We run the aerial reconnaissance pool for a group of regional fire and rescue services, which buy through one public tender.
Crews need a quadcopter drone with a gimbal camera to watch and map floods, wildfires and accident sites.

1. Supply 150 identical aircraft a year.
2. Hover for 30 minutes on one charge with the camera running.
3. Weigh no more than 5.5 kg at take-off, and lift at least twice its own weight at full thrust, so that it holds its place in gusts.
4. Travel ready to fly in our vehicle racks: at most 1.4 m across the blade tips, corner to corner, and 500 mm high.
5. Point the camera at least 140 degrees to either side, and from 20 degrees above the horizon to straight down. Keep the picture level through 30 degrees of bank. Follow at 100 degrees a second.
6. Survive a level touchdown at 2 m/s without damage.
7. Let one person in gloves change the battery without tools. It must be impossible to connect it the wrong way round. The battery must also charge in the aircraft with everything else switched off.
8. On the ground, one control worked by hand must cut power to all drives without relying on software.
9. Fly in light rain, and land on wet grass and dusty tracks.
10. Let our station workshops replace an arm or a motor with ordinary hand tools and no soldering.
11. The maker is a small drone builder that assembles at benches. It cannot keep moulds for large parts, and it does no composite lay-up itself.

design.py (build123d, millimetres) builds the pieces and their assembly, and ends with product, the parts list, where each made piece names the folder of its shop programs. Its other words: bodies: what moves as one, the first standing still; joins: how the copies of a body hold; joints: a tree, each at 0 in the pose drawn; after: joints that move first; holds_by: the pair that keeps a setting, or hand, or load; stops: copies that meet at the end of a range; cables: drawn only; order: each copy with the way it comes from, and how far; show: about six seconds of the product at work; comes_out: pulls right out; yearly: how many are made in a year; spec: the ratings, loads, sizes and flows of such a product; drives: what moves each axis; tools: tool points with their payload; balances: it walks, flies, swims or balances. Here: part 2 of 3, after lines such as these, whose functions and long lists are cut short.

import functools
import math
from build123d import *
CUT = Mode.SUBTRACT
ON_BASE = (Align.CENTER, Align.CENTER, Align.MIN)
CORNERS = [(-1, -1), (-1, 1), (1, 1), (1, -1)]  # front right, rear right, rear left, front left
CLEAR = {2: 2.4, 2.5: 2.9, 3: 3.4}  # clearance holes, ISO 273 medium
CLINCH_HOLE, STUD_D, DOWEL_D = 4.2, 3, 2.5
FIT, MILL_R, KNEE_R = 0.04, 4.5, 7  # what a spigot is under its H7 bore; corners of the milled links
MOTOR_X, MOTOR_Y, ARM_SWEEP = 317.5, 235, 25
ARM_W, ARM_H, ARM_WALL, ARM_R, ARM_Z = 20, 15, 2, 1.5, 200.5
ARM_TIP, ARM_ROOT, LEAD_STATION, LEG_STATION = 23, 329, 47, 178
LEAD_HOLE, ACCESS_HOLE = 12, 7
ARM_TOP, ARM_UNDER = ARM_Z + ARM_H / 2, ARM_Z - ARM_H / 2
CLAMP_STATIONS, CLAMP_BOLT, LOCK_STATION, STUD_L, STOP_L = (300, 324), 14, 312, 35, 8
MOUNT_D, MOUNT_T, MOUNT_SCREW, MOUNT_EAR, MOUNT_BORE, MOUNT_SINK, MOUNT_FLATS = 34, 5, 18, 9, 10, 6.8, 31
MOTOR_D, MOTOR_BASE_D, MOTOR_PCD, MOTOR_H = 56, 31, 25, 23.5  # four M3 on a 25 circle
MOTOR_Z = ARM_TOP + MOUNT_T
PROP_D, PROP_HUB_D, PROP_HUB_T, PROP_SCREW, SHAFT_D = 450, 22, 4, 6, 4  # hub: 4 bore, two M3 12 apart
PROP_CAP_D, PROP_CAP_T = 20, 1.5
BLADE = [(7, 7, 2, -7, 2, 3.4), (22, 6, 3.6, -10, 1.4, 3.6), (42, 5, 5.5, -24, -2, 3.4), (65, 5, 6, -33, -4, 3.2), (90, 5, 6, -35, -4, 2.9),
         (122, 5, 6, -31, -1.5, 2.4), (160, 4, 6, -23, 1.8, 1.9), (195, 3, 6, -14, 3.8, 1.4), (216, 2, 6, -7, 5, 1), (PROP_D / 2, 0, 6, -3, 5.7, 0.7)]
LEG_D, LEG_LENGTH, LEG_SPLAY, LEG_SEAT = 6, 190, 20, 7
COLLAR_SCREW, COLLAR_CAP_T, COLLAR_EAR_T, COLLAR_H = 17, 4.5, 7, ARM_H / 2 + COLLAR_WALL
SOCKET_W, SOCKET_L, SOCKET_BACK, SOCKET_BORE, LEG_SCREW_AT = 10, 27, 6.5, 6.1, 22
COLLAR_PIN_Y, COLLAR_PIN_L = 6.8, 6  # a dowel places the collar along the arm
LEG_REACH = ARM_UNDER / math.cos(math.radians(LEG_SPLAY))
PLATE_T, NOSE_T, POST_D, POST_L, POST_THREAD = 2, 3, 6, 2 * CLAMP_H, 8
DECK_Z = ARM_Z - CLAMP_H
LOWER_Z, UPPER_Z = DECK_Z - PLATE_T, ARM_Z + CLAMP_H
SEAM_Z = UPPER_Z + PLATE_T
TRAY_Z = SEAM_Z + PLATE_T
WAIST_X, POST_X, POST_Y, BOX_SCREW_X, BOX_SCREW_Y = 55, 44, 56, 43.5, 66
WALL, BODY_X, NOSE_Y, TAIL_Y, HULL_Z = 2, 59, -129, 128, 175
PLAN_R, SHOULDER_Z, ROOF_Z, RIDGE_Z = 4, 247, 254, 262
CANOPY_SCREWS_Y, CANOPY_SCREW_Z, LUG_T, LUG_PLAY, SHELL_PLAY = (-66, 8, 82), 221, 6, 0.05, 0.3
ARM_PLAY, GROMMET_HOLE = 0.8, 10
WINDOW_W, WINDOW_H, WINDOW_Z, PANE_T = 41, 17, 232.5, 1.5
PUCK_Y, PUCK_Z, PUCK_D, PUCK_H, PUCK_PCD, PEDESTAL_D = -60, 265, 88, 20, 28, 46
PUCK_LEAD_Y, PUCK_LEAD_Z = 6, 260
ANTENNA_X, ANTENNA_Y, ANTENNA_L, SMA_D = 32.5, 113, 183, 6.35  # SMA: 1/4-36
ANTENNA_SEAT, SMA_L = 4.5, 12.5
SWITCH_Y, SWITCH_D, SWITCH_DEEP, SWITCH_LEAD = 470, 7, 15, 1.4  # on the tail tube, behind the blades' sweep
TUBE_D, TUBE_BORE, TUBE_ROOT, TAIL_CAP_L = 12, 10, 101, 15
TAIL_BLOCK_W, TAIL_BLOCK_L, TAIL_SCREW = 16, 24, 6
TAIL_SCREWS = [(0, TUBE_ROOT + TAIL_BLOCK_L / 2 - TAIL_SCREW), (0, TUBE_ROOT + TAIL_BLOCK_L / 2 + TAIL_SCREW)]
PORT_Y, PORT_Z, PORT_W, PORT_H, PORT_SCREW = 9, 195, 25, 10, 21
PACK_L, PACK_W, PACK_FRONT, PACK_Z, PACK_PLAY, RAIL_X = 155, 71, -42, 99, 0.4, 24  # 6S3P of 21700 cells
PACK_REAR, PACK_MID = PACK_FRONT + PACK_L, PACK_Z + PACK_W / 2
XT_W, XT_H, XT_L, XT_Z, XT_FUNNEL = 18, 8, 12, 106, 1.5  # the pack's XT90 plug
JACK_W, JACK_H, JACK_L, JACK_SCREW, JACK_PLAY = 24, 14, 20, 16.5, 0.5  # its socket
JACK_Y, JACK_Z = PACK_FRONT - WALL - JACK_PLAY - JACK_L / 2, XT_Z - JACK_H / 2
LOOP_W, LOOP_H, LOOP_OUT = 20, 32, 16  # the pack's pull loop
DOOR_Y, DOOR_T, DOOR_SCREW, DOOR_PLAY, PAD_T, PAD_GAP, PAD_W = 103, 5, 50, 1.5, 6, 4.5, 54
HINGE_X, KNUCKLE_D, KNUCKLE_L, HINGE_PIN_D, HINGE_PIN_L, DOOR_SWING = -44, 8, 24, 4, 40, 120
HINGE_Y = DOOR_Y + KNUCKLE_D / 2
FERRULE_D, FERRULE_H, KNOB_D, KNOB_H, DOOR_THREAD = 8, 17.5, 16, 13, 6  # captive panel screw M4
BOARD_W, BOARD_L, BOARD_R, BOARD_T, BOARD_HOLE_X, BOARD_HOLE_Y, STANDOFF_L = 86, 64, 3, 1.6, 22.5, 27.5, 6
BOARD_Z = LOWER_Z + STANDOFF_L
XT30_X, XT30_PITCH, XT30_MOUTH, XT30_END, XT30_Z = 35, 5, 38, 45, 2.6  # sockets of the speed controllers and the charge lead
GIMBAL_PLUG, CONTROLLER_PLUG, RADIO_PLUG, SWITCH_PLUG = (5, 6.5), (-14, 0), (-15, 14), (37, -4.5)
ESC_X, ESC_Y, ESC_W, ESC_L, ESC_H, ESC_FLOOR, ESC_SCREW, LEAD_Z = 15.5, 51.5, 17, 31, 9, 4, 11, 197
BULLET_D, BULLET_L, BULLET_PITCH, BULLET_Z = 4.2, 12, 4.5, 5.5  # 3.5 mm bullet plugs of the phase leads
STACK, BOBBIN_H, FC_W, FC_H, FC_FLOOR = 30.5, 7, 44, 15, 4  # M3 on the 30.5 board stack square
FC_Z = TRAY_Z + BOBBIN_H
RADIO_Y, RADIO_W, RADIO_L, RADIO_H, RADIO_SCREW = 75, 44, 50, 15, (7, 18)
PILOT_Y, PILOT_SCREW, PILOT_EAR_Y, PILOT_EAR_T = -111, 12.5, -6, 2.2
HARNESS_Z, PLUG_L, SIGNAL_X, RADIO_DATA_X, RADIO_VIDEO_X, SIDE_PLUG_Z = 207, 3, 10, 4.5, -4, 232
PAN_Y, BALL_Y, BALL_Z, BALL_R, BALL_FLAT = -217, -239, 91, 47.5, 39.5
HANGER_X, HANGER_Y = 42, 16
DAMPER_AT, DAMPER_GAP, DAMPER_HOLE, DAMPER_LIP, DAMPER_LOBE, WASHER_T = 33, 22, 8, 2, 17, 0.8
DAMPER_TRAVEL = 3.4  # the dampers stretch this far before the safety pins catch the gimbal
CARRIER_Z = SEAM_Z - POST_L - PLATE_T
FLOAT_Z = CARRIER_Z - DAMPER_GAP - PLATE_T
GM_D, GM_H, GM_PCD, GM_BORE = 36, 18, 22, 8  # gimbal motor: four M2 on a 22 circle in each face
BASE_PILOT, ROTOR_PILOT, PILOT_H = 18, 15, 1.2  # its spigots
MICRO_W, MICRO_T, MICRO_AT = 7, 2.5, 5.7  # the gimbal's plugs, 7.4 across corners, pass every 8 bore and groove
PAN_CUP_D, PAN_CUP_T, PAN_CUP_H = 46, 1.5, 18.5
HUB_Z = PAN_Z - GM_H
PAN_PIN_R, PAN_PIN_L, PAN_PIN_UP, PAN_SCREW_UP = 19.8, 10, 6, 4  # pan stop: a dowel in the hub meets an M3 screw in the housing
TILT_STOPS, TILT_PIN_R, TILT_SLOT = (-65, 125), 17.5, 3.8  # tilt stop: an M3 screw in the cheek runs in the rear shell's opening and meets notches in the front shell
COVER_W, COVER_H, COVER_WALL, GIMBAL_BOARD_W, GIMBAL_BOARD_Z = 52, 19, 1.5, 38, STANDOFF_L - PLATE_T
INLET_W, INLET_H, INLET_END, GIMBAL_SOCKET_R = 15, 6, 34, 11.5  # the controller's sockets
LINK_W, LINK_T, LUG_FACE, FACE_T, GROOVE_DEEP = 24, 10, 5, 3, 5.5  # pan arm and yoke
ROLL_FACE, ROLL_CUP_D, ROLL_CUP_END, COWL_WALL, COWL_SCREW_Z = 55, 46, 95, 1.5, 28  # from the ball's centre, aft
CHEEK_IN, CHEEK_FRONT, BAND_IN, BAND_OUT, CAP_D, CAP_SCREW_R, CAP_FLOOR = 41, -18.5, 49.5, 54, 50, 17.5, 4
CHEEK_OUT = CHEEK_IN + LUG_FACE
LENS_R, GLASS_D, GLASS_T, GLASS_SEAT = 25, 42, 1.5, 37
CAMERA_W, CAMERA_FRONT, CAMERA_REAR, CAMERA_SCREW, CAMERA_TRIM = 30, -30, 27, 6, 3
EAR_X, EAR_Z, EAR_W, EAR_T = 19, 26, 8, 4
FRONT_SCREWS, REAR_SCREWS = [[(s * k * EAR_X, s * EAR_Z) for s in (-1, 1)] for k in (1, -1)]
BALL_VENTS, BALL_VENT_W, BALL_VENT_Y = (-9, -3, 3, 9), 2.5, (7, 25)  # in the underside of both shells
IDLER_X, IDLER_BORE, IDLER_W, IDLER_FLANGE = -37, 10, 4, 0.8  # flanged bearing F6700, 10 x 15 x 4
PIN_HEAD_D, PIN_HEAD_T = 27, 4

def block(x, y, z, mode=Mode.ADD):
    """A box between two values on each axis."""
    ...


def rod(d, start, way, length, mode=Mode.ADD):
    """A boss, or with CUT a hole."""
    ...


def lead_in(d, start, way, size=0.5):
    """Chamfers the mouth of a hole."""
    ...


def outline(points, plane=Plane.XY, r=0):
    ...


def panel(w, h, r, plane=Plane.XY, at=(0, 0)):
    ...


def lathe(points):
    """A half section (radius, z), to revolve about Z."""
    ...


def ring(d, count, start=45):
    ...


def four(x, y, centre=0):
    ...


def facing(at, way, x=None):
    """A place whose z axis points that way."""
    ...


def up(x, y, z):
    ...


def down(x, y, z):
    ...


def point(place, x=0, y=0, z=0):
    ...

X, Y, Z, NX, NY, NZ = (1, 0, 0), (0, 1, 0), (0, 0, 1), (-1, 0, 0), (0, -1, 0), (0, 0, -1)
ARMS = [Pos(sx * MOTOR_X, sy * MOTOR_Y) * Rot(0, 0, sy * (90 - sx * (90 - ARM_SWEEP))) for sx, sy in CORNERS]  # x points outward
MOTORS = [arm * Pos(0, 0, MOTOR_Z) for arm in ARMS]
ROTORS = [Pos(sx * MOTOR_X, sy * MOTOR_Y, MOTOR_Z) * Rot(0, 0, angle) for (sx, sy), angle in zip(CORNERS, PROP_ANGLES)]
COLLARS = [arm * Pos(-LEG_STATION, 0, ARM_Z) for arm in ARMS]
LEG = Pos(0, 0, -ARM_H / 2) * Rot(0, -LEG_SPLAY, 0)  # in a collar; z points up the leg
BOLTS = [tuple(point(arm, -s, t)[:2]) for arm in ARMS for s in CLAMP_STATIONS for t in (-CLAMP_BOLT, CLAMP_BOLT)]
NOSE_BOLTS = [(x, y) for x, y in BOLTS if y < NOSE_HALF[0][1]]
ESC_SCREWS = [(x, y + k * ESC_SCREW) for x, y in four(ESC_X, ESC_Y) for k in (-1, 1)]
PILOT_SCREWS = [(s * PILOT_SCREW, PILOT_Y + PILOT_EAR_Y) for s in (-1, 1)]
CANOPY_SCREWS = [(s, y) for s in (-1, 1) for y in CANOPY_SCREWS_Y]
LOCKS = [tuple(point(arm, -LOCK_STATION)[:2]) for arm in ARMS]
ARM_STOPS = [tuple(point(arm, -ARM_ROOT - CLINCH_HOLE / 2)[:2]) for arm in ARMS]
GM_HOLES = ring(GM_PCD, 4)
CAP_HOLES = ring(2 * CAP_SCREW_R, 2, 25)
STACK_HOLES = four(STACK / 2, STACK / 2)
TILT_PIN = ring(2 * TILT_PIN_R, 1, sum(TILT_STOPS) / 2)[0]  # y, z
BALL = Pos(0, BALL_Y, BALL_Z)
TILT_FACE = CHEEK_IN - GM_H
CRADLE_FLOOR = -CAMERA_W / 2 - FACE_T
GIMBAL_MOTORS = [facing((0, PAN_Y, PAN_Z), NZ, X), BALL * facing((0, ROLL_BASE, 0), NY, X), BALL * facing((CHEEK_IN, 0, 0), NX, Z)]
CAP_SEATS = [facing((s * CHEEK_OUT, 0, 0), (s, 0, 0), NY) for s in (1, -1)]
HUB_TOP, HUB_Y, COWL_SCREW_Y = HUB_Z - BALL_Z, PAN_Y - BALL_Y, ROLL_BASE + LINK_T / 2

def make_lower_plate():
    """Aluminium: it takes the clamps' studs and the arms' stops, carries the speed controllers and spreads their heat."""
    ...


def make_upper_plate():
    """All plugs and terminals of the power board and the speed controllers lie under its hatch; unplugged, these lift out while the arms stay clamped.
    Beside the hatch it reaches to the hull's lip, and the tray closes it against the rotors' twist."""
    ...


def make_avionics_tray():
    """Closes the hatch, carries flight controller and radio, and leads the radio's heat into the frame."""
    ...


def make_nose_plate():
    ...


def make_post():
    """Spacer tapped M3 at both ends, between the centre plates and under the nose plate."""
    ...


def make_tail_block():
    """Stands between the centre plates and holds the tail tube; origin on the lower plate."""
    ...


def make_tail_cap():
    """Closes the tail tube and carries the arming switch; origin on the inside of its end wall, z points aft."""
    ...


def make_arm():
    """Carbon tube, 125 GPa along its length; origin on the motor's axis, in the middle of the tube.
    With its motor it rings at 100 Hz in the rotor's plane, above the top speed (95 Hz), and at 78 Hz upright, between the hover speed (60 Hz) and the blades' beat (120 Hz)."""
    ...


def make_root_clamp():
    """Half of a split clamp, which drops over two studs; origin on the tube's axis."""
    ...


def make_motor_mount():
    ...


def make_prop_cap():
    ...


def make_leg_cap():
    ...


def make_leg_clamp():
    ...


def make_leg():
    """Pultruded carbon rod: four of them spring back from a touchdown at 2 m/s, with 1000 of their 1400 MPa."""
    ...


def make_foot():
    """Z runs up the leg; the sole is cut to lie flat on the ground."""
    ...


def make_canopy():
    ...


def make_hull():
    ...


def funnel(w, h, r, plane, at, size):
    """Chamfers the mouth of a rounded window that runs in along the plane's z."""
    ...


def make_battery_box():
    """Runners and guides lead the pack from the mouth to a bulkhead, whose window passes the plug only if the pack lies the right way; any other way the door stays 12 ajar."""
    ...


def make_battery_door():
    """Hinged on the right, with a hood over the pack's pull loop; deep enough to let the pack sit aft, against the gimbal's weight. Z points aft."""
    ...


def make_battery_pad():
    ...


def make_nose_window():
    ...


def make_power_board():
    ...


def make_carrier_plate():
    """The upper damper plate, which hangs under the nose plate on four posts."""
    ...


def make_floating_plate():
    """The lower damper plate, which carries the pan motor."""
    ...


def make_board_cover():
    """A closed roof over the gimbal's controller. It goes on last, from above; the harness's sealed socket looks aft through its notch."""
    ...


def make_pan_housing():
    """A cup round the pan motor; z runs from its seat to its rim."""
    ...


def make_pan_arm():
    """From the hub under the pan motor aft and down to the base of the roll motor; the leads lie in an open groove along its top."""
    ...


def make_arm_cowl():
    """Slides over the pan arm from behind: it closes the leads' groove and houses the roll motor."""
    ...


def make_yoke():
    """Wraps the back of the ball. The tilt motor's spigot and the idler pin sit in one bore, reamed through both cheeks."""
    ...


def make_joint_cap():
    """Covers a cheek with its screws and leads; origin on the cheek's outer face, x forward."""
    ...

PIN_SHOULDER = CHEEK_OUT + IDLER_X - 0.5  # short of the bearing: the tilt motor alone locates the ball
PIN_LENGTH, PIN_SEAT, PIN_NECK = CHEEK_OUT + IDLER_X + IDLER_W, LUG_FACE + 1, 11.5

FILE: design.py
def make_idler_pin():
    """Screwed to the right cheek. Its journal slips into the idler bearing, its bore passes the camera's plug, and its flange balances the tilt motor about the roll axis."""
    seat, journal, bore = (BASE_PILOT - FIT) / 2, (IDLER_BORE - FIT) / 2, GM_BORE / 2
    with BuildPart() as pin:
        revolve(lathe([(bore, 0.4 - PIN_HEAD_T), (bore + 0.4, -PIN_HEAD_T), (PIN_HEAD_D / 2, -PIN_HEAD_T), (PIN_HEAD_D / 2, 0), (seat, 0), (seat, PIN_SEAT - 0.5), (seat - 0.5, PIN_SEAT), (PIN_NECK / 2, PIN_SEAT),
                       (PIN_NECK / 2, PIN_SHOULDER), (journal, PIN_SHOULDER), (journal, PIN_LENGTH - 0.3), (journal - 0.3, PIN_LENGTH), (bore, PIN_LENGTH)]), Axis.Z)
        for x, y in GM_HOLES[1::2]:
            rod(CLEAR[2], (x, y, 0), NZ, PIN_HEAD_T, CUT)
    return pin.part


CRADLE_END, CRADLE_ROOF = IDLER_X + IDLER_FLANGE, CAMERA_W / 2 + 1
CRADLE_BORE = ROTOR_PILOT - 0.01  # M7, for the idler bearing


def cradle_outline(ears):
    """Seen from the front: a closed frame round the camera, with or without the shells' ears."""
    with BuildSketch() as frame:
        add(outline([(CRADLE_END, CRADLE_FLOOR), (TILT_FACE, CRADLE_FLOOR), (TILT_FACE, -CRADLE_FLOOR), (CRADLE_END, -CRADLE_FLOOR)]))
        if ears:
            with Locations((-EAR_X, 0), (EAR_X, 0)):
                SlotCenterToCenter(2 * EAR_Z, EAR_W, rotation=90)
            fillet([v for v in frame.vertices() if abs(abs(v.Y) + CRADLE_FLOOR) < 0.1 and CRADLE_END + 1 < v.X < TILT_FACE - 1], MILL_R)
        left, right = CRADLE_END + IDLER_W, TILT_FACE - FACE_T
        add(outline([(left, -CAMERA_W / 2), (right, -CAMERA_W / 2), (right, CRADLE_ROOF), (left, CRADLE_ROOF)], r=MILL_R), mode=CUT)
    return frame.sketch


def make_cradle():
    """Carries the camera and spreads its heat. The tilt rotor's spigot and the idler bearing sit in one bore, reamed through both ends."""
    with BuildPart() as cradle:
        for ears, depth in ((False, LINK_W), (True, EAR_T)):
            extrude(Plane.XZ * cradle_outline(ears), depth / 2, both=True)
        rod(CRADLE_BORE, (CRADLE_END, 0, 0), X, TILT_FACE - CRADLE_END, CUT)
        lead_in(CRADLE_BORE, (CRADLE_END, 0, 0), X, 0.3)
        for holes, d in ((FRONT_SCREWS, CLEAR[2]), (REAR_SCREWS, 2)):
            for x, z in holes:
                rod(d, (x, -EAR_T / 2, z), Y, EAR_T, CUT)
        for a, b in GM_HOLES:
            rod(CLEAR[2], (TILT_FACE, a, b), NX, FACE_T, CUT)
            rod(4.2, (CRADLE_END, a, b), X, IDLER_W, CUT)  # the screw and its driver pass
        with BuildSketch(Plane.XY.offset(CRADLE_FLOOR)):  # the camera slides to balance the ball
            with Locations((0, -CAMERA_SCREW), (0, CAMERA_SCREW)):
                SlotCenterToCenter(2 * CAMERA_TRIM, CLEAR[2], rotation=90)
        extrude(amount=FACE_T, mode=CUT)
    return cradle.part


def ball_body(wall=0):
    """The ball with its two flat sides, or with a wall what lies inside."""
    r, flat = BALL_R - wall, BALL_FLAT - wall
    rim = math.sqrt(r * r - flat * flat)
    with BuildPart() as ball:
        with BuildSketch(Plane.XZ):
            with BuildLine():
                ThreePointArc((-flat, rim), (0, r), (flat, rim))
                Polyline((flat, rim), (flat, 0), (-flat, 0), (-flat, rim))
            make_face()
        revolve(axis=Axis.X)
    return ball.part


def ball_half(side, boss_d, screws):
    """The front (-1) or rear (1) shell, with its bosses and the openings for motor and idler. The rotors' wash passes through both shells' vents and cools camera and cradle."""
    with BuildPart() as half:
        add(ball_body())
        add(ball_body(WALL), mode=CUT)
        for x, z in screws:
            rod(boss_d, (x, side * EAR_T / 2, z), (0, side, 0), BALL_R)
        add(ball_body(), mode=Mode.INTERSECT)
        block((-60, 60), (0, -side * 60), (-60, 60), CUT)
        rod(GM_D + 1.6, (BALL_FLAT, 0, 0), NX, WALL + 1, CUT)
        rod(BASE_PILOT + 1, (-BALL_FLAT, 0, 0), X, WALL + 1, CUT)
        with BuildSketch():
            with Locations(*[(x, side * sum(BALL_VENT_Y) / 2) for x in BALL_VENTS]):
                SlotOverall(BALL_VENT_Y[1] - BALL_VENT_Y[0], BALL_VENT_W, rotation=90)
        extrude(amount=-BALL_R, mode=CUT)
    return half.part


def lap(outer, inner, short):
    """The lap joint's section in the seam: between two depths of the wall, ending short of the flat sides."""
    with BuildSketch(Plane.XZ) as section:
        Circle(BALL_R - outer)
        Circle(BALL_R - inner, mode=CUT)
        Rectangle(2 * (BALL_FLAT - short), 2 * BALL_R, mode=Mode.INTERSECT)
    return section.sketch


def make_ball_front():
    face = math.sqrt(BALL_R ** 2 - LENS_R ** 2)
    with BuildPart() as shell:
        add(ball_half(-1, 6, FRONT_SCREWS))
        rod(2 * LENS_R - 1, (0, -face, 0), Y, face - GLASS_SEAT + WALL)
        block((-60, 60), (-60, -face), (-60, 60), CUT)
        rod(GLASS_D + 0.6, (0, -GLASS_SEAT, 0), NY, 10, CUT)
        rod(CAMERA_W + 1, (0, -GLASS_SEAT, 0), Y, WALL, CUT)
        for x, z in FRONT_SCREWS:
            rod(3, (x, -EAR_T / 2, z), NY, 7, CUT)  # M2 insert
        extrude(lap(0.9, WALL + 0.5, 6), 2.3, mode=CUT)
        notch = 3 / 2 - TILT_PIN_R * math.cos(math.radians((TILT_STOPS[1] - TILT_STOPS[0]) / 2))
        for s in (-1, 1):  # the tilt stop's screw ends in these
            block((-BALL_FLAT, WALL - BALL_FLAT), (-notch, 0), (s * (TILT_PIN_R - TILT_SLOT / 2), s * (TILT_PIN_R + TILT_SLOT / 2)), CUT)
    return shell.part


def make_ball_rear():
    """Screwed to the cradle on its own, so that the ball stays open at the front until the camera is plugged in."""
    with BuildPart() as shell:
        add(ball_half(1, 7.4, FRONT_SCREWS + REAR_SCREWS))
        extrude(lap(1.2, WALL + 0.2, 6.5), 1.8, both=True)
        rod(2 * TILT_PIN_R + TILT_SLOT, (-BALL_FLAT, 0, 0), X, WALL, CUT)  # the tilt stop's screw runs in it
        for x, z in FRONT_SCREWS + REAR_SCREWS:
            rod(CLEAR[2], (x, 0, z), Y, 10, CUT)
            rod(4.4, (x, EAR_T / 2 + FACE_T, z), Y, BALL_R, CUT)
    return shell.part


# ---------------------------------------------------------------- bought units

def plug(place, width):
    """A socket with its keyed plug, standing on that place."""
    with Locations(place):
        Box(width, 4, PLUG_L, align=ON_BASE)
        with Locations((0, 2, 0)):
            Box(2, 1, PLUG_L, align=ON_BASE)


def make_motor_base():
    with BuildPart() as base:
        revolve(lathe([(5.5, 0), (MOTOR_BASE_D / 2, 0), (MOTOR_BASE_D / 2, 6), (6.5, 6), (6.5, 18), (5.5, 18), (5.5, 14), (4.8, 14), (4.8, 5.5), (5.5, 5.5)]), Axis.Z)
        for x, y in ring(MOTOR_PCD, 4):
            rod(3, (x, y, 0), Z, 6, CUT)
    return base.part


def make_motor_stator():
    """The lamination stack, with 18 teeth."""
    with BuildPart() as stack:
        with BuildSketch(Plane.XY.offset(8.5)):
            Circle(14)
            with PolarLocations(18.5, 18):
                Rectangle(10, 2.4)
            with PolarLocations(23.8, 18):
                Rectangle(1.2, 6.8)
            Circle(6.5, mode=CUT)
        extrude(amount=6)
    return stack.part


def make_motor_winding():
    with BuildPart() as coils:
        for angle in range(0, 360, 20):
            with BuildSketch(Plane.YZ.rotated((0, 0, angle)).offset(15)):
                with Locations((0, 11.5)):
                    RectangleRounded(5, 9.6, 2)
                    Rectangle(2.4, 6, mode=CUT)
            extrude(amount=8)
        revolve(lathe([(14.2, 7), (15.6, 7), (15.6, 8.2), (14.2, 8.2)]), Axis.Z)  # the links between the coils
    return coils.part


def make_motor_bell():
    """Steel flux ring under a six-spoked aluminium top."""
    r = MOTOR_D / 2
    with BuildPart() as bell:
        revolve(lathe([(r - 1.4, 7), (r, 7), (r, 16.3), (r - 1, 17.3), (10, 21), (10, MOTOR_H), (2, MOTOR_H), (2, 18), (2.8, 18), (2.8, 18.5), (10, 18.5), (r - 3, 16.3), (r - 1.4, 15.6)]), Axis.Z)
        with BuildSketch(Plane.XY.offset(15)) as windows:
            Circle(r - 1.6)
            Circle(11, mode=CUT)
            with PolarLocations(r / 2 + 2, 6, 30):
                Rectangle(r, 2.6, mode=CUT)
        extrude(amount=8, mode=CUT)
        for y in (-PROP_SCREW, PROP_SCREW):
            rod(3, (0, y, MOTOR_H), NZ, 6, CUT)
    return bell.part


def magnet_ring(outer, inner, z, height, poles):
    with BuildPart() as magnets:
        with BuildSketch(Plane.XY.offset(z)):
            Circle(outer)
            Circle(inner, mode=CUT)
            with PolarLocations(inner, poles):
                Rectangle(outer - inner, 1, mode=CUT)
        extrude(amount=height)
    return magnets.part


def make_motor_magnets():
    return magnet_ring(MOTOR_D / 2 - 1.4, 25, 8, 7, 24)


def make_motor_shaft():
    """With the circlip under the lower bearing."""
    with BuildPart() as shaft:
        rod(SHAFT_D, (0, 0, 0.3), Z, MOTOR_H + PROP_HUB_T + 0.7)
        rod(6, (0, 0, 0.9), Z, 0.6)
    return shaft.part


def bush(bore, outside, width):
    with BuildPart() as part:
        Cylinder(outside / 2, width, align=ON_BASE)
        if bore:
            rod(bore, (0, 0, 0), Z, width, CUT)
    return part.part


def foil(r, lead_y, lead_z, trail_y, trail_z, thickness):
    """A cambered blade section."""
    lead, chord = Vector(lead_y, lead_z), Vector(trail_y - lead_y, trail_z - lead_z)
    up, camber = Vector(chord.Y, -chord.X).normalized(), 0.035 * chord.length * (r > 15)
    shape = [(1, 0.15), (0.75, 0.55), (0.5, 0.88), (0.25, 1), (0.07, 0.65)]
    upper, lower = [[lead + chord * s + up * (4 * camber * s * (1 - s) + side * thickness * t / 2) for s, t in shape] for side in (1, -1)]
    with BuildSketch(Plane.YZ.offset(r)) as section:
        with BuildLine():
            add(Edge.make_spline([*upper, lead, *lower[::-1]], parameters=list(range(11))))
            Line(lower[0], upper[0])
        make_face()
    return section.sketch


@functools.cache
def make_propeller_ccw():
    with BuildPart() as propeller:
        blade = loft([foil(*row) for row in BLADE])
        add(blade.rotate(Axis.Z, 180))
        Cylinder(PROP_HUB_D / 2, PROP_HUB_T, align=ON_BASE, rotation=(0, 0, 90))
        rod(PROP_HUB_D - 1, (0, 0, PROP_HUB_T), Z, 3, CUT)
        rod(SHAFT_D + 0.05, (0, 0, 0), Z, PROP_HUB_T, CUT)
        for y in (-PROP_SCREW, PROP_SCREW):
            rod(3.2, (0, y, 0), Z, PROP_HUB_T, CUT)
    return propeller.part


def make_propeller_cw():
    """Rear right and front left: neighbouring rotors turn opposite ways, so that their torques cancel."""
    with BuildPart() as propeller:
        mirror(make_propeller_ccw(), about=Plane.XZ)
    return propeller.part


def make_gimbal_motor_base():
    spigot = (BASE_PILOT - FIT) / 2
    with BuildPart() as base:
        revolve(lathe([(8.2, -PILOT_H), (spigot - 0.3, -PILOT_H), (spigot, 0.3 - PILOT_H), (spigot, 0), (GM_D / 2, 0), (GM_D / 2, 4), (8.5, 4), (8.5, 13.5), (7.5, 13.5), (7.5, 9.5), (6.9, 9.5), (6.9, 7), (7.5, 7),
                       (7.5, 2.5), (8.2, 2.5)]), Axis.Z)
        for x, y in GM_HOLES:
            rod(2, (x, y, 0), Z, 4, CUT)
    return base.part


def make_gimbal_encoder():
    """With the socket of the motor's lead, inside the base's spigot and beside the shaft's bore."""
    with BuildPart() as board:
        add(Pos(0, 0, 0.8) * bush(GM_BORE + 0.4, 16.4, 1.2))
        block((-MICRO_W / 2, MICRO_W / 2), (MICRO_AT - MICRO_T / 2, MICRO_AT + MICRO_T / 2), (-PILOT_H, 0.8))
    return board.part


def make_gimbal_stator():
    """Twelve wound teeth."""
    with BuildPart() as stator:
        with BuildSketch(Plane.XY.offset(5.5)):
            Circle(10)
            with PolarLocations(11.8, 12):
                Rectangle(5.2, 3.8)
            Circle(8.5, mode=CUT)
        extrude(amount=7.5)
    return stator.part


def make_gimbal_rotor():
    """Bell, hollow shaft and spigot."""
    r, spigot, end = GM_D / 2, (ROTOR_PILOT - FIT) / 2, GM_H + PILOT_H
    with BuildPart() as rotor:
        revolve(lathe([(GM_BORE / 2, 2.2), (5, 2.2), (5, 2.4), (5.6, 2.4), (5.6, 3), (5, 3), (5, 13.5), (5.6, 13.5), (5.6, 14), (r - 1.2, 14), (r - 1.2, 4.5), (r, 4.5), (r, GM_H - 0.5), (r - 0.5, GM_H),
                       (spigot, GM_H), (spigot, end - 0.3), (spigot - 0.3, end), (GM_BORE / 2 + 0.5, end), (GM_BORE / 2, end - 0.5)]), Axis.Z)
        for x, y in GM_HOLES:
            rod(2, (x, y, GM_H), NZ, 4, CUT)
    return rotor.part


def make_idler_outer_ring():
    with BuildPart() as race:
        rod(ROTOR_PILOT, (0, 0, 0), Z, IDLER_W)
        rod(ROTOR_PILOT + 1.5, (0, 0, 0), Z, IDLER_FLANGE)
        rod(12.4, (0, 0, 0), Z, IDLER_W, CUT)
    return race.part


def make_damper():
    """Silicone ball with a groove for each plate; its lower neck grips the safety pin. Origin under the lower plate."""
    neck, lip, top = DAMPER_HOLE / 2, 6.5, DAMPER_GAP + 2 * PLATE_T
    with BuildPart() as damper:
        with BuildSketch(Plane.XZ):
            with BuildLine():
                Polyline((lip, PLATE_T), (neck, PLATE_T), (neck, 0), (lip, 0), (lip - 1, -DAMPER_LIP), (1.5, -DAMPER_LIP), (1.5, 4))
                ThreePointArc((1.5, 4), (6, top / 2), (2, top - 4))
                Polyline((2, top - 4), (2, top + DAMPER_LIP), (lip - 1, top + DAMPER_LIP), (lip, top), (neck, top), (neck, top - PLATE_T), (lip, top - PLATE_T))
                ThreePointArc((lip, top - PLATE_T), (9, top / 2), (lip, PLATE_T))
            make_face()
        revolve(axis=Axis.Z)
    return damper.part


def make_grommet(hole, bore, wall):
    with BuildPart() as grommet:
        lip = hole / 2 + 1.3
        revolve(lathe([(bore / 2, -1), (lip, -1), (lip, 0), (hole / 2, 0), (hole / 2, wall), (lip, wall), (lip - 0.4, wall + 1), (bore / 2, wall + 1)]), Axis.Z)
    return grommet.part


def make_camera():
    """Zoom block; origin in the ball's centre."""
    with BuildPart() as camera:
        extrude(panel(CAMERA_W, CAMERA_W, 2, Plane.XZ.offset(-CAMERA_REAR)), 42)
        rod(CAMERA_W - 2, (0, CAMERA_FRONT, 0), Y, -CAMERA_FRONT)
        rod(14, (0, CAMERA_FRONT, 0), Y, 2, CUT)
        block((-CAMERA_W / 2 - PLUG_L, -CAMERA_W / 2), (-MICRO_W / 2, MICRO_W / 2), (-MICRO_T / 2, MICRO_T / 2))  # socket with its plug
        for y in (-CAMERA_SCREW, CAMERA_SCREW):
            rod(2, (0, y, -CAMERA_W / 2), Z, 4, CUT)
        for x in (-CAMERA_SCREW, CAMERA_SCREW):
            rod(2, (x, CAMERA_REAR, 0), NY, 5, CUT)
    return camera.part


def make_inertial_sensor():
    """Plugs on the camera's back."""
    with BuildPart() as sensor:
        extrude(panel(22, 14, 2), 1.2)
        block((-2, 2), (-2, 2), (1.2, 2.2))
        for x in (-CAMERA_SCREW, CAMERA_SCREW):
            rod(2.2, (x, 0, 0), Z, 1.2, CUT)
    return sensor.part


def make_gimbal_controller():
    """The leads rise through its middle and loop down to four keyed sockets on top."""
    with BuildPart() as board:
        extrude(panel(GIMBAL_BOARD_W, GIMBAL_BOARD_W, 2), BOARD_T)
        block((-INLET_W / 2, INLET_W / 2), (GIMBAL_BOARD_W / 2 - 4, INLET_END), (BOARD_T, BOARD_T + INLET_H))  # sealed socket with the harness's plug
        for x, y in ring(2 * GIMBAL_SOCKET_R, 4, 0):
            plug(facing((x, y, BOARD_T), Z, (y, -x, 0)), MICRO_W)
        rod(GM_BORE + 4, (0, 0, 0), Z, BOARD_T, CUT)
        for x, y in STACK_HOLES:
            rod(3.2, (x, y, 0), Z, BOARD_T, CUT)
    return board.part


def make_speed_controller():
    """With the three bullet plugs of its motor at the +y end."""
    with BuildPart() as esc:
        extrude(panel(ESC_W, ESC_L, 1.5), ESC_H)
        for y in (-ESC_SCREW, ESC_SCREW):
            rod(3.2, (0, y, 0), Z, ESC_H, CUT)
            rod(6.4, (0, y, ESC_FLOOR), Z, ESC_H, CUT)
        for x in (-6, -3, 0, 3, 6):
            block((x - 0.6, x + 0.6), (4 - ESC_SCREW, ESC_SCREW - 4), (ESC_H - 1, ESC_H), CUT)
        for k in (-1, 0, 1):
            rod(BULLET_D, (k * BULLET_PITCH, ESC_L / 2, BULLET_Z), Y, BULLET_L)
    return esc.part


def make_flight_controller():
    with BuildPart() as controller:
        extrude(panel(FC_W, FC_W, 4), FC_H)
        chamfer(controller.edges().group_by(Axis.Z)[-1], 1)
        for x, y in STACK_HOLES:
            rod(3.2, (x, y, 0), Z, FC_H, CUT)
            rod(6.4, (x, y, FC_FLOOR), Z, FC_H, CUT)
        for s in (-1, 1):
            for x in (-SIGNAL_X, SIGNAL_X):
                plug(facing((x, s * FC_W / 2, 6), (0, s, 0), X), 6)
        plug(facing((RADIO_DATA_X, FC_W / 2, 2.5), Y, X), 5)
        plug(facing((FC_W / 2, 0, SIDE_PLUG_Z - FC_Z), X, Y), 8.5)
        plug(facing((-FC_W / 2, 0, SIDE_PLUG_Z - FC_Z), NX, Y), 12)
    return controller.part


def make_soft_mount():
    with BuildPart() as bobbin:
        revolve(lathe([(0, -5), (1.5, -5), (1.5, 0), (3.5, 0), (3.5, 2), (3, BOBBIN_H / 2), (3.5, BOBBIN_H - 2), (3.5, BOBBIN_H), (1.5, BOBBIN_H), (1.5, 2), (0, 2)]), Axis.Z)
    return bobbin.part


def make_radio():
    with BuildPart() as radio:
        extrude(panel(RADIO_W, RADIO_L, 3), RADIO_H)
        for x in range(-16, 17, 4):
            block((x - 1, x + 1), (-RADIO_L, RADIO_L), (RADIO_H - 3, RADIO_H), CUT)
        for x, y in four(*RADIO_SCREW):
            rod(3, (x, y, 0), Z, 6, CUT)
        plug(facing((RADIO_PLUG[0], -RADIO_L / 2, 7), NY, X), 6)
        for x in (RADIO_DATA_X, RADIO_VIDEO_X):
            plug(facing((x, -RADIO_L / 2, BOBBIN_H + 2.5), NY, X), 5)
        for s in (-1, 1):
            rod(4.5, (s * RADIO_W / 2, 0, 8), (s, 0, 0), PLUG_L)  # MMCX
    return radio.part


def make_pilot_camera():
    rise = WINDOW_Z - SEAM_Z - NOSE_T
    with BuildPart() as camera:
        extrude(panel(19, 16, 2), rise + 9)
        rod(14, (0, 0, rise), NY, 13)
        plug(facing((0, 8, rise), Y, X), 8)
        extrude(panel(2 * PILOT_SCREW + 6, 6, 2, at=(0, PILOT_EAR_Y)), PILOT_EAR_T)
        for x in (-PILOT_SCREW, PILOT_SCREW):
            rod(2.7, (x, PILOT_EAR_Y, 0), Z, PILOT_EAR_T, CUT)
    return camera.part


def make_puck():
    r = PUCK_D / 2
    with BuildPart() as puck:
        with BuildSketch(Plane.XZ) as half:
            add(outline([(0, 0), (r - 2, 0), (r, 2), (r, PUCK_H - 3), (r - 20, PUCK_H), (0, PUCK_H)]))
            fillet(half.vertices().group_by(Axis.X)[-1].sort_by(Axis.Y)[-1], 7)
        revolve(axis=Axis.Z)
        for s in (-1, 1):  # scallops for the status lamps
            rod(18, (s * r, 0, PUCK_H - 7), Z, 8, CUT)
        rod(7, (0, r - 6, 4.5), Y, 12)  # strain relief
        for x, y in ring(PUCK_PCD, 3, 90):
            rod(3, (x, y, 0), Z, 6, CUT)
    return puck.part


def make_antenna():
    with BuildPart() as antenna:
        with BuildSketch(Plane.XZ) as half:
            add(outline([(0, 9), (SMA_D / 2, 9), (SMA_D / 2, 2.2), (5, 2.2), (5, 0), (7, 0), (7, 44), (8.5, 50), (8.5, 85), (8, ANTENNA_L), (0, ANTENNA_L)]))
            fillet(half.vertices().group_by(Axis.Y)[-1].sort_by(Axis.X)[-1], 6)
        revolve(axis=Axis.Z)
    return antenna.part


def hexagon(across, z=0):
    with BuildSketch(Plane.XY.offset(z)) as sketch:
        RegularPolygon(across / 2, 6, major_radius=False)
    return sketch.sketch


def make_antenna_socket():
    """SMA bulkhead jack; its flange lies under z = 0."""
    with BuildPart() as jack:
        extrude(hexagon(8), -2)
        rod(SMA_D, (0, 0, 0), Z, SMA_L)
        rod(4, (0, 0, -2), NZ, 6)
    return jack.part


def make_nut(d, across, height, insert=0):
    with BuildPart() as nut:
        extrude(hexagon(across), height)
        if insert:
            rod(across - 0.4, (0, 0, height), Z, insert)
        rod(d, (0, 0, 0), Z, height + insert, CUT)
    return nut.part


def make_battery():
    """Origin in the middle of its front's lower edge."""
    with BuildPart() as pack:
        extrude(panel(XT_W, XT_H, 2, Plane.XZ, (0, XT_Z - PACK_Z)), XT_L)  # XT90 plug
        chamfer(pack.edges().group_by(Axis.Y)[0], 0.6)
        with BuildSketch(Plane.YZ):  # webbing loop, whose band runs round the pack under its sleeve
            with Locations((PACK_L, PACK_W / 2)):
                RectangleRounded(2 * LOOP_OUT, LOOP_H, 10)
                RectangleRounded(2 * LOOP_OUT - 2.4, LOOP_H - 2.4, 8.8, mode=CUT)
        extrude(amount=LOOP_W / 2, both=True)
        extrude(panel(PACK_W, PACK_W, 5, Plane.XZ, (0, PACK_W / 2)), -PACK_L)
    return pack.part


def make_battery_socket():
    """Floats on two soft mounts, between the bulkhead and a wall that backs it, so that it follows the plug and takes no side load. The plug bottoms in it."""
    pocket = (XT_W + 0.2, XT_H + 0.2, 2, Plane.XZ.offset(-JACK_L / 2), (0, JACK_H / 2))
    with BuildPart() as socket:
        Box(JACK_W, JACK_L, JACK_H, align=ON_BASE)
        extrude(panel(2 * JACK_SCREW + 8, 9, 4), 3)
        extrude(panel(*pocket), XT_L - WALL - JACK_PLAY, mode=CUT)
        funnel(*pocket, XT_FUNNEL)
        for x in (-JACK_SCREW, JACK_SCREW):
            rod(3.2, (x, 0, 0), Z, 3, CUT)
    return socket.part


def make_charge_port():
    """Two-pole panel socket, polarised by the two bevels of its pocket, as an XT60 is; z points out of the hull, its flange lies under z = 0."""
    a, b = PORT_W / 2 - 1.5, PORT_H / 2 - 1.2
    with BuildPart() as port:
        extrude(panel(2 * PORT_SCREW + 8, PORT_H + 1, 4), -4)
        extrude(panel(PORT_W, PORT_H, 2.8, Plane.XY.offset(-10)), 10 + WALL)
        extrude(outline([(-a, -b), (a - 2.5, -b), (a, 2.5 - b), (a, b - 2.5), (a - 2.5, b), (-a, b)], Plane.XY.offset(WALL), 0.5), -8, mode=CUT)
        for s in (-1, 1):
            rod(5.5, (s * 5.5, 0, WALL - 8), Z, 7.5)
            rod(3, (s * 5.5, 0, WALL), NZ, 7, CUT)
            rod(3, (s * PORT_SCREW, 0, 0), NZ, 4, CUT)
    return port.part


def make_switch():
    """Panel push button; its shoulder lies under z = 0."""
    with BuildPart() as switch:
        for k in (-1, 0, 1):
            rod(1, (k * SWITCH_LEAD, -k * SWITCH_LEAD, -10), NZ, SWITCH_DEEP - 10)
        rod(9.5, (0, 0, 0), NZ, 10)
        rod(SWITCH_D, (0, 0, 0), Z, 6)
        rod(4.5, (0, 0, 6), Z, 4)
    return switch.part


def make_door_ferrule():
    """The fixed part of the captive screw; it lifts the knob clear of the door's wall."""
    with BuildPart() as ferrule:
        revolve(lathe([(2.2, 0), (FERRULE_D / 2, 0), (FERRULE_D / 2, DOOR_T), (5.5, DOOR_T), (5.5, FERRULE_H), (1.6, FERRULE_H), (1.6, DOOR_THREAD + 1), (2.2, DOOR_THREAD + 1)]), Axis.Z)
    return ferrule.part


def make_door_screw():
    """Its thread draws back into the ferrule, where it is caught; origin on the door's seat."""
    r, top = KNOB_D / 2, FERRULE_H + KNOB_H
    with BuildPart() as screw:
        revolve(lathe([(0, 1 - DOOR_THREAD), (1.6, 1 - DOOR_THREAD), (2, 1.4 - DOOR_THREAD), (2, 1), (1.5, 1), (1.5, FERRULE_H), (r, FERRULE_H), (r, top - 1), (r - 1, top), (0, top)]), Axis.Z)
        for x, y in ring(KNOB_D + 0.6, 12):
            rod(2, (x, y, FERRULE_H), Z, KNOB_H, CUT)
    return screw.part


# ---------------------------------------------------------------- fasteners

def make_screw(d, length, head):
    """head: "cap" ISO 4762, "button" ISO 7380, "sunk" ISO 10642."""
    r = d / 2
    across, high = {"cap": (1.7 * d + 0.4, d), "button": (1.9 * d, 0.55 * d), "sunk": (2.24 * d, 0)}[head]
    crown = {"button": [(r, 0), (across / 2, 0), (across / 2, 0.15 * high), (0.4 * across, 0.65 * high), (0.22 * across, high)],
             "sunk": [(r, r - across / 2), (across / 2, 0)]}.get(head, [(r, 0), (across / 2, 0), (across / 2, high - 0.3), (across / 2 - 0.3, high)])
    with BuildPart() as screw:
        revolve(lathe([(0, -length), (0.77 * r, -length), (r, 0.12 * d - length), *crown, (0, high)]), Axis.Z)
        extrude(hexagon((0.8 if head == "cap" else 0.63) * d, high), -0.4 * d, mode=CUT)
    return screw.part


def make_insert(d, length):
    with BuildPart() as insert:
        rod(d + 1, (0, 0, 0), NZ, length)
        rod(d, (0, 0, 0), NZ, length, CUT)
    return insert.part


def make_clinch_nut():
    with BuildPart() as nut:
        revolve(lathe([(1.5, -0.9), (CLINCH_HOLE / 2, -0.9), (CLINCH_HOLE / 2, 0), (3.15, 0), (3.15, 1.5), (1.5, 1.5)]), Axis.Z)
    return nut.part


def make_pin(d, length):
    """Dowel ISO 2338, or the shank of a clinch stud."""
    with BuildPart() as pin:
        rod(d, (0, 0, 0), Z, length)
        chamfer(pin.edges().filter_by(GeomType.CIRCLE), d / 10)
    return pin.part


# ---------------------------------------------------------------- assembly

if __name__ == "__main__":
    arm, root_clamp, mount, post, prop_cap = make_arm(), make_root_clamp(), make_motor_mount(), make_post(), make_prop_cap()
    leg_cap, leg_clamp, leg, foot, joint_cap = make_leg_cap(), make_leg_clamp(), make_leg(), make_foot(), make_joint_cap()
    motor_base, motor_stator, motor_winding, motor_bearing = make_motor_base(), make_motor_stator(), make_motor_winding(), bush(SHAFT_D, 11, 4)
    motor_bell, motor_magnets, motor_shaft = make_motor_bell(), make_motor_magnets(), make_motor_shaft()
    propeller_ccw, propeller_cw = make_propeller_ccw(), make_propeller_cw()
    gimbal_base, gimbal_stator, gimbal_rotor, gimbal_encoder = make_gimbal_motor_base(), make_gimbal_stator(), make_gimbal_rotor(), make_gimbal_encoder()
    gimbal_magnets, gimbal_bearing = magnet_ring(GM_D / 2 - 1.2, 15, 5.5, 7.5, 14), bush(10, 15, 4)
    esc, soft_mount, damper, antenna, antenna_socket = make_speed_controller(), make_soft_mount(), make_damper(), make_antenna(), make_antenna_socket()
    arm_grommet, shell_grommet = make_grommet(LEAD_HOLE, 10, ARM_WALL), make_grommet(GROMMET_HOLE, 4.4, WALL)
    clinch_nut, standoff, arm_stop, washer = make_clinch_nut(), bush(3, CLINCH_HOLE, STANDOFF_L), bush(3, CLINCH_HOLE, STOP_L), bush(3.2, 9, WASHER_T)
    antenna_nut, lock_nut = make_nut(SMA_D, 8, 1.8), make_nut(3, 5.5, 2.4, 1.6)
    screw, insert, pin = functools.cache(make_screw), functools.cache(make_insert), functools.cache(make_pin)
    clamps = [place * Pos(-station, 0, ARM_Z) for place in ARMS for station in CLAMP_STATIONS]
    idler, idler_bearing = BALL * facing((-CHEEK_OUT, 0, 0), X, Z), BALL * facing((IDLER_X, 0, 0), X, Z)

    door = facing((0, DOOR_Y, PACK_MID), Y, X)
    latch = door * Pos(DOOR_SCREW, 0)
    tail = facing((0, SWITCH_Y, ARM_Z), Y, X)
    port = facing((WALL - BODY_X, PORT_Y, PORT_Z), NX, Y)
    jack_mounts = [(s * JACK_SCREW, JACK_Y) for s in (-1, 1)]
    dampers = four(DAMPER_AT, DAMPER_AT, PAN_Y)
    hangers = four(HANGER_X, HANGER_Y, PAN_Y)
    lip_top, lip_under = CARRIER_Z + PLATE_T + DAMPER_LIP, FLOAT_Z - DAMPER_LIP
    cover = Pos(0, PAN_Y, FLOAT_Z + PLATE_T)
    sensor = BALL * facing((0, CAMERA_REAR, 0), Y, X)

    assembly = Compound(children=[
        up(0, 0, LOWER_Z) * make_lower_plate(),  # Lower plate-1
        up(0, 0, UPPER_Z) * make_upper_plate(),  # Upper plate-1
        up(0, 0, SEAM_Z) * make_avionics_tray(),  # Avionics tray-1
        up(0, 0, SEAM_Z) * make_nose_plate(),  # Nose plate-1
        Location() * make_hull(),  # Hull-1
        Location() * make_canopy(),  # Canopy-1
        Location() * make_battery_box(),  # Battery box-1
        door * make_battery_door(),  # Battery door-1
        latch * make_door_ferrule(),  # Door ferrule-1
        latch * make_door_screw(),  # Door screw-1
        up(HINGE_X, HINGE_Y, PACK_MID - HINGE_PIN_L / 2) * pin(HINGE_PIN_D, HINGE_PIN_L),  # Hinge pin-1
        facing((0, PACK_REAR + PAD_GAP, PACK_MID), NY, X) * make_battery_pad(),  # Battery pad-1
        facing((0, NOSE_Y + WALL, WINDOW_Z + 1), Y, X) * make_nose_window(),  # Nose window-1
        *[up(x, y, DECK_Z) * post for x, y in four(POST_X, POST_Y)],  # Post
        *[up(x, y, SEAM_Z - POST_L) * post for x, y in hangers],  # Post
        *[place * Pos(0, 0, ARM_Z) * arm for place in ARMS],  # Arm
        *[place * Rot(180, 0, 0) * root_clamp for place in clamps],  # Root clamp
        *[place * root_clamp for place in clamps],  # Root clamp
        *[place * Pos(0, 0, ARM_TOP) * mount for place in ARMS],  # Motor mount
        *[place * Pos(-LEAD_STATION, 0, ARM_TOP - ARM_WALL) * arm_grommet for place in ARMS],  # Arm grommet
        *[place * motor_base for place in MOTORS],  # Motor base
        *[place * motor_stator for place in MOTORS],  # Motor stator
        *[place * motor_winding for place in MOTORS],  # Motor winding
        *[place * Pos(0, 0, z) * motor_bearing for place in MOTORS for z in (1.5, 14)],  # Motor bearing
        *[place * motor_bell for place in ROTORS],  # Motor bell
        *[place * motor_magnets for place in ROTORS],  # Motor magnets
        *[place * motor_shaft for place in ROTORS],  # Motor shaft
        *[place * Pos(0, 0, MOTOR_H) * propeller_ccw for place in ROTORS[0::2]],  # Propeller CCW
        *[place * Pos(0, 0, MOTOR_H) * propeller_cw for place in ROTORS[1::2]],  # Propeller CW
        *[place * Pos(0, 0, MOTOR_H + PROP_HUB_T) * prop_cap for place in ROTORS],  # Propeller cap
        *[place * leg_cap for place in COLLARS],  # Leg cap
        *[place * leg_clamp for place in COLLARS],  # Leg clamp
        *[place * Pos(0, COLLAR_PIN_Y, -COLLAR_H) * pin(DOWEL_D, COLLAR_PIN_L) for place in COLLARS],  # Collar pin
        *[place * LEG * Pos(0, 0, -LEG_SEAT - LEG_LENGTH) * leg for place in COLLARS],  # Leg
        *[place * LEG * Pos(0, 0, -LEG_REACH) * foot for place in COLLARS],  # Foot
        up(0, PACK_FRONT, PACK_Z) * make_battery(),  # Battery-1
        up(0, JACK_Y, JACK_Z) * make_battery_socket(),  # Battery socket-1
        port * make_charge_port(),  # Charge socket-1
        up(0, 0, BOARD_Z) * make_power_board(),  # Power board-1
        *[up(x, y, DECK_Z) * Rot(0, 0, 180 * (y < 0)) * esc for x, y in four(ESC_X, ESC_Y)],  # Speed controller
        *[up(x, y, TRAY_Z) * soft_mount for x, y in STACK_HOLES],  # Soft mount
        *[up(x, y, JACK_Z - BOBBIN_H) * soft_mount for x, y in jack_mounts],  # Soft mount
        up(0, 0, FC_Z) * make_flight_controller(),  # Flight controller-1
        up(0, RADIO_Y, TRAY_Z) * make_radio(),  # Radio-1
        up(0, PILOT_Y, SEAM_Z + NOSE_T) * make_pilot_camera(),  # Pilot camera-1
        up(0, PUCK_Y, PUCK_Z) * make_puck(),  # GNSS puck-1
        *[up(s * ANTENNA_X, ANTENNA_Y, ROOF_Z - ANTENNA_SEAT) * antenna_socket for s in (-1, 1)],  # Antenna socket
        *[up(s * ANTENNA_X, ANTENNA_Y, ROOF_Z) * antenna_nut for s in (-1, 1)],  # Antenna nut
        *[up(s * ANTENNA_X, ANTENNA_Y, ROOF_Z) * antenna for s in (-1, 1)],  # Antenna
        up(0, TUBE_ROOT + TAIL_BLOCK_L / 2, DECK_Z) * make_tail_block(),  # Tail block-1
        facing((0, TUBE_ROOT, ARM_Z), Y, X) * bush(TUBE_BORE, TUBE_D, SWITCH_Y - TUBE_ROOT),  # Tail tube-1
        tail * make_tail_cap(),  # Tail cap-1
        tail * make_switch(),  # Arming switch-1
        tail * Pos(0, 0, WALL) * make_nut(SWITCH_D, 10, 2),  # Panel nut-1
        facing((0, NOSE_Y, HARNESS_Z), Y, X) * shell_grommet,  # Shell grommet-1
        down(0, PUCK_LEAD_Y, PUCK_LEAD_Z) * shell_grommet,  # Shell grommet-2
        up(0, PAN_Y, CARRIER_Z) * make_carrier_plate(),  # Carrier plate-1
        up(0, PAN_Y, FLOAT_Z) * make_floating_plate(),  # Floating plate-1
        *[up(x, y, FLOAT_Z) * damper for x, y in dampers],  # Damper
        cover * make_board_cover(),  # Board cover-1
        cover * Pos(0, 0, GIMBAL_BOARD_Z) * make_gimbal_controller(),  # Gimbal controller-1
        down(0, PAN_Y, FLOAT_Z) * make_pan_housing(),  # Pan housing-1
        *[place * gimbal_base for place in GIMBAL_MOTORS],  # Gimbal motor base
        *[place * gimbal_stator for place in GIMBAL_MOTORS],  # Gimbal stator
        *[place * gimbal_encoder for place in GIMBAL_MOTORS],  # Gimbal encoder
        *[place * Pos(0, 0, z) * gimbal_bearing for place in GIMBAL_MOTORS for z in (3, 9.5)],  # Gimbal bearing
        *[place * gimbal_rotor for place in GIMBAL_MOTORS],  # Gimbal rotor
        *[place * gimbal_magnets for place in GIMBAL_MOTORS],  # Gimbal magnets
        BALL * make_pan_arm(),  # Pan arm-1
        up(0, PAN_Y - PAN_PIN_R, HUB_Z + PAN_PIN_UP - PAN_PIN_L) * pin(DOWEL_D, PAN_PIN_L),  # Pan stop pin-1
        facing((0, PAN_Y + PAN_CUP_D / 2, HUB_Z + PAN_SCREW_UP), Y, X) * screw(3, 4, "button"),  # Pan stop screw-1
        BALL * make_arm_cowl(),  # Arm cowl-1
        BALL * make_yoke(),  # Yoke-1
        BALL * facing((-CHEEK_OUT, *TILT_PIN), NX, Y) * screw(3, 8, "cap"),  # Tilt stop screw-1
        *[BALL * seat * joint_cap for seat in CAP_SEATS],  # Joint cap
        idler * make_idler_pin(),  # Idler pin-1
        idler_bearing * bush(IDLER_BORE, 11.6, IDLER_W),  # Idler inner ring-1
        idler_bearing * make_idler_outer_ring(),  # Idler outer ring-1
        BALL * make_cradle(),  # Cradle-1
        BALL * make_camera(),  # Camera-1
        sensor * make_inertial_sensor(),  # Inertial sensor-1
        BALL * make_ball_front(),  # Ball front-1
        BALL * make_ball_rear(),  # Ball rear-1
        BALL * facing((0, -GLASS_SEAT, 0), NY, X) * bush(0, GLASS_D, GLASS_T),  # Camera window-1
        *[down(x, y, LOWER_Z) * clinch_nut for x, y in ESC_SCREWS],  # Clinch nut
        *[up(x, y, DECK_Z) * clinch_nut for x, y in four(BOX_SCREW_X, BOX_SCREW_Y)],  # Clinch nut
        *[down(x, y, SEAM_Z) * clinch_nut for x, y in STACK_HOLES],  # Clinch nut
        *[up(x, y, LOWER_Z) * standoff for x, y in four(BOARD_HOLE_X, BOARD_HOLE_Y)],  # Standoff
        *[cover * up(x, y, -PLATE_T) * standoff for x, y in STACK_HOLES],  # Standoff
        *[up(x, y, LOWER_Z) * arm_stop for x, y in ARM_STOPS],  # Arm stop
        *[up(x, y, LOWER_Z) * pin(STUD_D, STUD_L) for x, y in BOLTS],  # Clamp stud
        *[up(x, y, SEAM_Z) * lock_nut for x, y in BOLTS if (x, y) not in NOSE_BOLTS],  # Clamp nut
        *[up(x, y, SEAM_Z + NOSE_T) * lock_nut for x, y in NOSE_BOLTS],  # Clamp nut
        *[up(x, y, SEAM_Z) * screw(3, 8, "button") for x, y in LOCKS],  # Lock screw
        *[down(x, y, LOWER_Z) * screw(3, 6, "button") for x, y in TAIL_SCREWS],  # Tail screw
        *[down(x, y, LOWER_Z) * screw(3, 8, "button") for x, y in four(POST_X, POST_Y)],  # Post screw
        *[up(x, y, TRAY_Z) * screw(3, 10, "button") for x, y in four(POST_X, POST_Y)],  # Tray screw
        *[down(x, y, CARRIER_Z) * screw(3, 8, "button") for x, y in hangers],  # Post screw
        *[up(x, y, SEAM_Z + NOSE_T) * screw(3, 8, "button") for x, y in hangers],  # Post screw
        *[down(x, y, HULL_Z - 1.25 * WALL) * screw(3, 20, "cap") for x, y in four(BOX_SCREW_X, BOX_SCREW_Y)],  # Box screw
        *[up(x, y, DECK_Z + ESC_FLOOR) * screw(3, 8, "cap") for x, y in ESC_SCREWS],  # ESC screw
        *[up(x, y, BOARD_Z + BOARD_T) * screw(3, 6, "button") for x, y in four(BOARD_HOLE_X, BOARD_HOLE_Y)],  # Board screw
        *[up(x, y, FC_Z + FC_FLOOR) * screw(3, 8, "cap") for x, y in STACK_HOLES],  # Controller screw
        *[down(x, y, SEAM_Z) * screw(3, 6, "button") for x, y in four(*RADIO_SCREW, RADIO_Y)],  # Radio screw
        *[up(x, y, SEAM_Z + NOSE_T + PILOT_EAR_T) * screw(2.5, 5, "button") for x, y in PILOT_SCREWS],  # Pilot camera screw
        *[down(x, PUCK_Y + y, PUCK_Z - WALL) * screw(3, 6, "button") for x, y in ring(PUCK_PCD, 3, 90)],  # Puck screw
        *[facing((s * BODY_X, y, CANOPY_SCREW_Z), (s, 0, 0), Y) * screw(2.5, 6, "button") for s, y in CANOPY_SCREWS],  # Canopy screw
        *[port * Pos(s * PORT_SCREW, 0, WALL) * screw(3, 6, "button") for s in (-1, 1)],  # Socket screw
        *[up(x, y, JACK_Z + 3) * screw(3, 6, "button") for x, y in jack_mounts],  # Battery socket screw
        *[place * down(x, y, ARM_TOP) * screw(3, 10, "sunk") for place in ARMS for x, y in ring(MOTOR_PCD, 4)],  # Motor screw
        *[place * down(s * MOUNT_SCREW, 0, ARM_TOP - ARM_WALL) * screw(3, 8, "cap") for place in ARMS for s in (-1, 1)],  # Mount screw
        *[place * up(0, s * PROP_SCREW, MOTOR_H + PROP_HUB_T + PROP_CAP_T) * screw(3, 10, "button") for place in ROTORS for s in (-1, 1)],  # Propeller screw
        *[place * up(0, s * COLLAR_SCREW, COLLAR_CAP_T) * screw(3, 10, "button") for place in COLLARS for s in (-1, 1)],  # Collar screw
        *[place * LEG * facing((-LEG_D / 2 - 4, 0, -LEG_SCREW_AT), NX, Y) * screw(3, 4, "cap") for place in COLLARS],  # Leg screw
        *[up(x, y, lip_top) * washer for x, y in dampers],  # Damper washer
        *[down(x, y, lip_under) * washer for x, y in dampers],  # Damper washer
        *[down(x, y, lip_under - WASHER_T) * screw(3, 40, "cap") for x, y in dampers],  # Safety pin
        *[up(x, y, lip_top + WASHER_T + DAMPER_TRAVEL) * lock_nut for x, y in dampers],  # Safety nut
        *[cover * up(x, y, COVER_H) * screw(3, 20, "button") for x, y in STACK_HOLES[1::2]],  # Cover screw
        *[cover * up(x, y, GIMBAL_BOARD_Z + BOARD_T) * screw(3, 6, "button") for x, y in STACK_HOLES[0::2]],  # Gimbal board screw
        *[place * down(x, y, -face) * screw(2, 8, "cap") for place, face in zip(GIMBAL_MOTORS, (PAN_CUP_T + PLATE_T, LUG_FACE, LUG_FACE)) for x, y in GM_HOLES],  # Stator screw
        *[GIMBAL_MOTORS[0] * up(x, y, GM_H + LUG_FACE) * screw(2, 8, "cap") for x, y in GM_HOLES],  # Hub screw
        *[place * up(x, y, GM_H + FACE_T) * screw(2, 6, "cap") for place in GIMBAL_MOTORS[1:] for x, y in GM_HOLES],  # Rotor screw
        *[BALL * facing((s * (LINK_W / 2 + SHELL_PLAY + COWL_WALL), COWL_SCREW_Y, COWL_SCREW_Z), (s, 0, 0), Y) * screw(2, 6, "cap") for s in (-1, 1)],  # Cowl screw
        *[BALL * seat * up(x, y, CAP_FLOOR) * screw(2, 8, "cap") for seat in CAP_SEATS for x, y in CAP_HOLES],  # Cap screw
        *[idler * down(x, y, -PIN_HEAD_T) * screw(2, 8, "cap") for x, y in GM_HOLES[1::2]],  # Idler screw
        *[BALL * down(0, s * CAMERA_SCREW, CRADLE_FLOOR) * screw(2, 6, "cap") for s in (-1, 1)],  # Camera screw
        *[sensor * up(s * CAMERA_SCREW, 0, 1.2) * screw(2, 5, "cap") for s in (-1, 1)],  # Sensor screw
        *[BALL * facing((x, EAR_T / 2 + FACE_T, z), Y, X) * screw(2, 12, "cap") for x, z in FRONT_SCREWS],  # Shell screw
        *[BALL * facing((x, EAR_T / 2 + FACE_T, z), Y, X) * screw(2, 6, "cap") for x, z in REAR_SCREWS],  # Rear shell screw
        *[up(x, y, JACK_Z - BOBBIN_H) * insert(3, 5) for x, y in jack_mounts],  # Box insert
        latch * insert(4, 8),  # Door insert-1
        *[facing((s * (BODY_X - WALL - LUG_PLAY), y, CANOPY_SCREW_Z), (s, 0, 0), Y) * insert(2.5, 4) for s, y in CANOPY_SCREWS],  # Hull insert
        *[BALL * facing((x, -EAR_T / 2, z), Y, X) * insert(2, 3) for x, z in FRONT_SCREWS],  # Ball insert
    ])


# ---------------------------------------------------------------- product

def copies(name, first, last=None):
    return [f"{name}-{k}" for k in range(first, (last or first) + 1)]


def share(name, k, each=1):
    """The copies of a piece that belong to arm or motor k, counted from 0."""
    return copies(name, k * each + 1, (k + 1) * each)


def made(folder, material, finish, **more):
    return {"folder": folder, "material": material, "finish": finish, **more}


def unit(name, finish, material, grams, *threads):
    return {"bought": name, "finish": finish, "material": material, "grams": grams, **({"threads": list(threads)} if threads else {})}


def thread(d, start, end, male=False):
    return {"male": male, "d": d, "pitch": {2: 0.4, 2.5: 0.45, 3: 0.5, 4: 0.7, SMA_D: 0.706, SWITCH_D: 0.75}[d], "from": list(start), "to": list(end)}


def standard(name, finish="blackened steel"):
    return {"bought": name, "finish": finish}


def put(names, way=Z, travel=40, **more):
    return {"put": [names] if isinstance(names, str) else names, "from": list(way), "travel": travel, **more}


def first(names):
    return {"put": [names] if isinstance(names, str) else names}


def group(name, *steps):
    return {"group": name, "steps": list(steps)}


def way(body, corners, r):
    """A cable's points on one body: straights between the corners, which are rounded to r."""
    p = [Vector(c) for c in corners]
    ahead = [(b - a).normalized() for a, b in zip(p, p[1:])]
    marks = [(p[0], ahead[0])]
    for corner, a, b in zip(p[1:], ahead, ahead[1:]):
        half = math.radians(a.get_angle(b)) / 2
        marks += [(corner - a * r * math.tan(half), a), (corner + (b - a).normalized() * r * (1 / math.cos(half) - 1), (a + b).normalized()), (corner + b * r * math.tan(half), b)]
    marks.append((p[-1], ahead[-1]))
    marks = [m for m, before in zip(marks, [None, *marks]) if not before or (m[0] - before[0]).length > 0.4]
    return [[body, [round(v, 2) for v in at], [round(v, 3) for v in to]] for at, to in marks]


def cable(d, colour, *stretches):
    """stretches: a body and the cable's corners on it."""
    return {"d": d, "finish": f"{colour} rubber", "through": [mark for body, corners in stretches for mark in way(body, corners, 3.2 * d)]}


def phase_lead(k, side):
    """From motor k through its arm to one of the three bullet plugs of its speed controller."""
    arm, (sx, sy), sweep_angle = ARMS[k], CORNERS[k], math.radians(ARM_SWEEP)
    t, x = -2.7 * side * sx * sy, ESC_X + side * BULLET_PITCH
    bend = (MOTOR_X - x + 2.7 * side * math.sin(sweep_angle)) / math.cos(sweep_angle)
    return cable(2.6, "black", ("frame", [point(arm, -math.sqrt(MOTOR_BASE_D ** 2 / 4 - t * t), t, MOTOR_Z + 3), point(arm, 4.2 - LEAD_STATION, t, MOTOR_Z + 3), point(arm, -5.8 - LEAD_STATION, t, LEAD_Z),
                                          point(arm, -bend, t, LEAD_Z), (sx * x, sy * (ESC_Y + ESC_L / 2 + BULLET_L), DECK_Z + BULLET_Z)]))


def charge_lead(s, colour):
    """From its plug at the board's rear edge, in a loop that lets the plug be drawn, to the charge socket."""
    x, turn, run = s * XT30_PITCH / 2, XT30_END + 11 + 2 * s, -22 - 2 * s
    return cable(2.6, colour, ("frame", [(x, XT30_MOUTH, XT30_LEVEL), (x, turn, XT30_LEVEL), (run, turn, HARNESS_Z + 2), (run, PORT_Y + 4 * s, HARNESS_Z + 2), (WALL + 10 - BODY_X, PORT_Y + 4 * s, PORT_Z + 2)]))
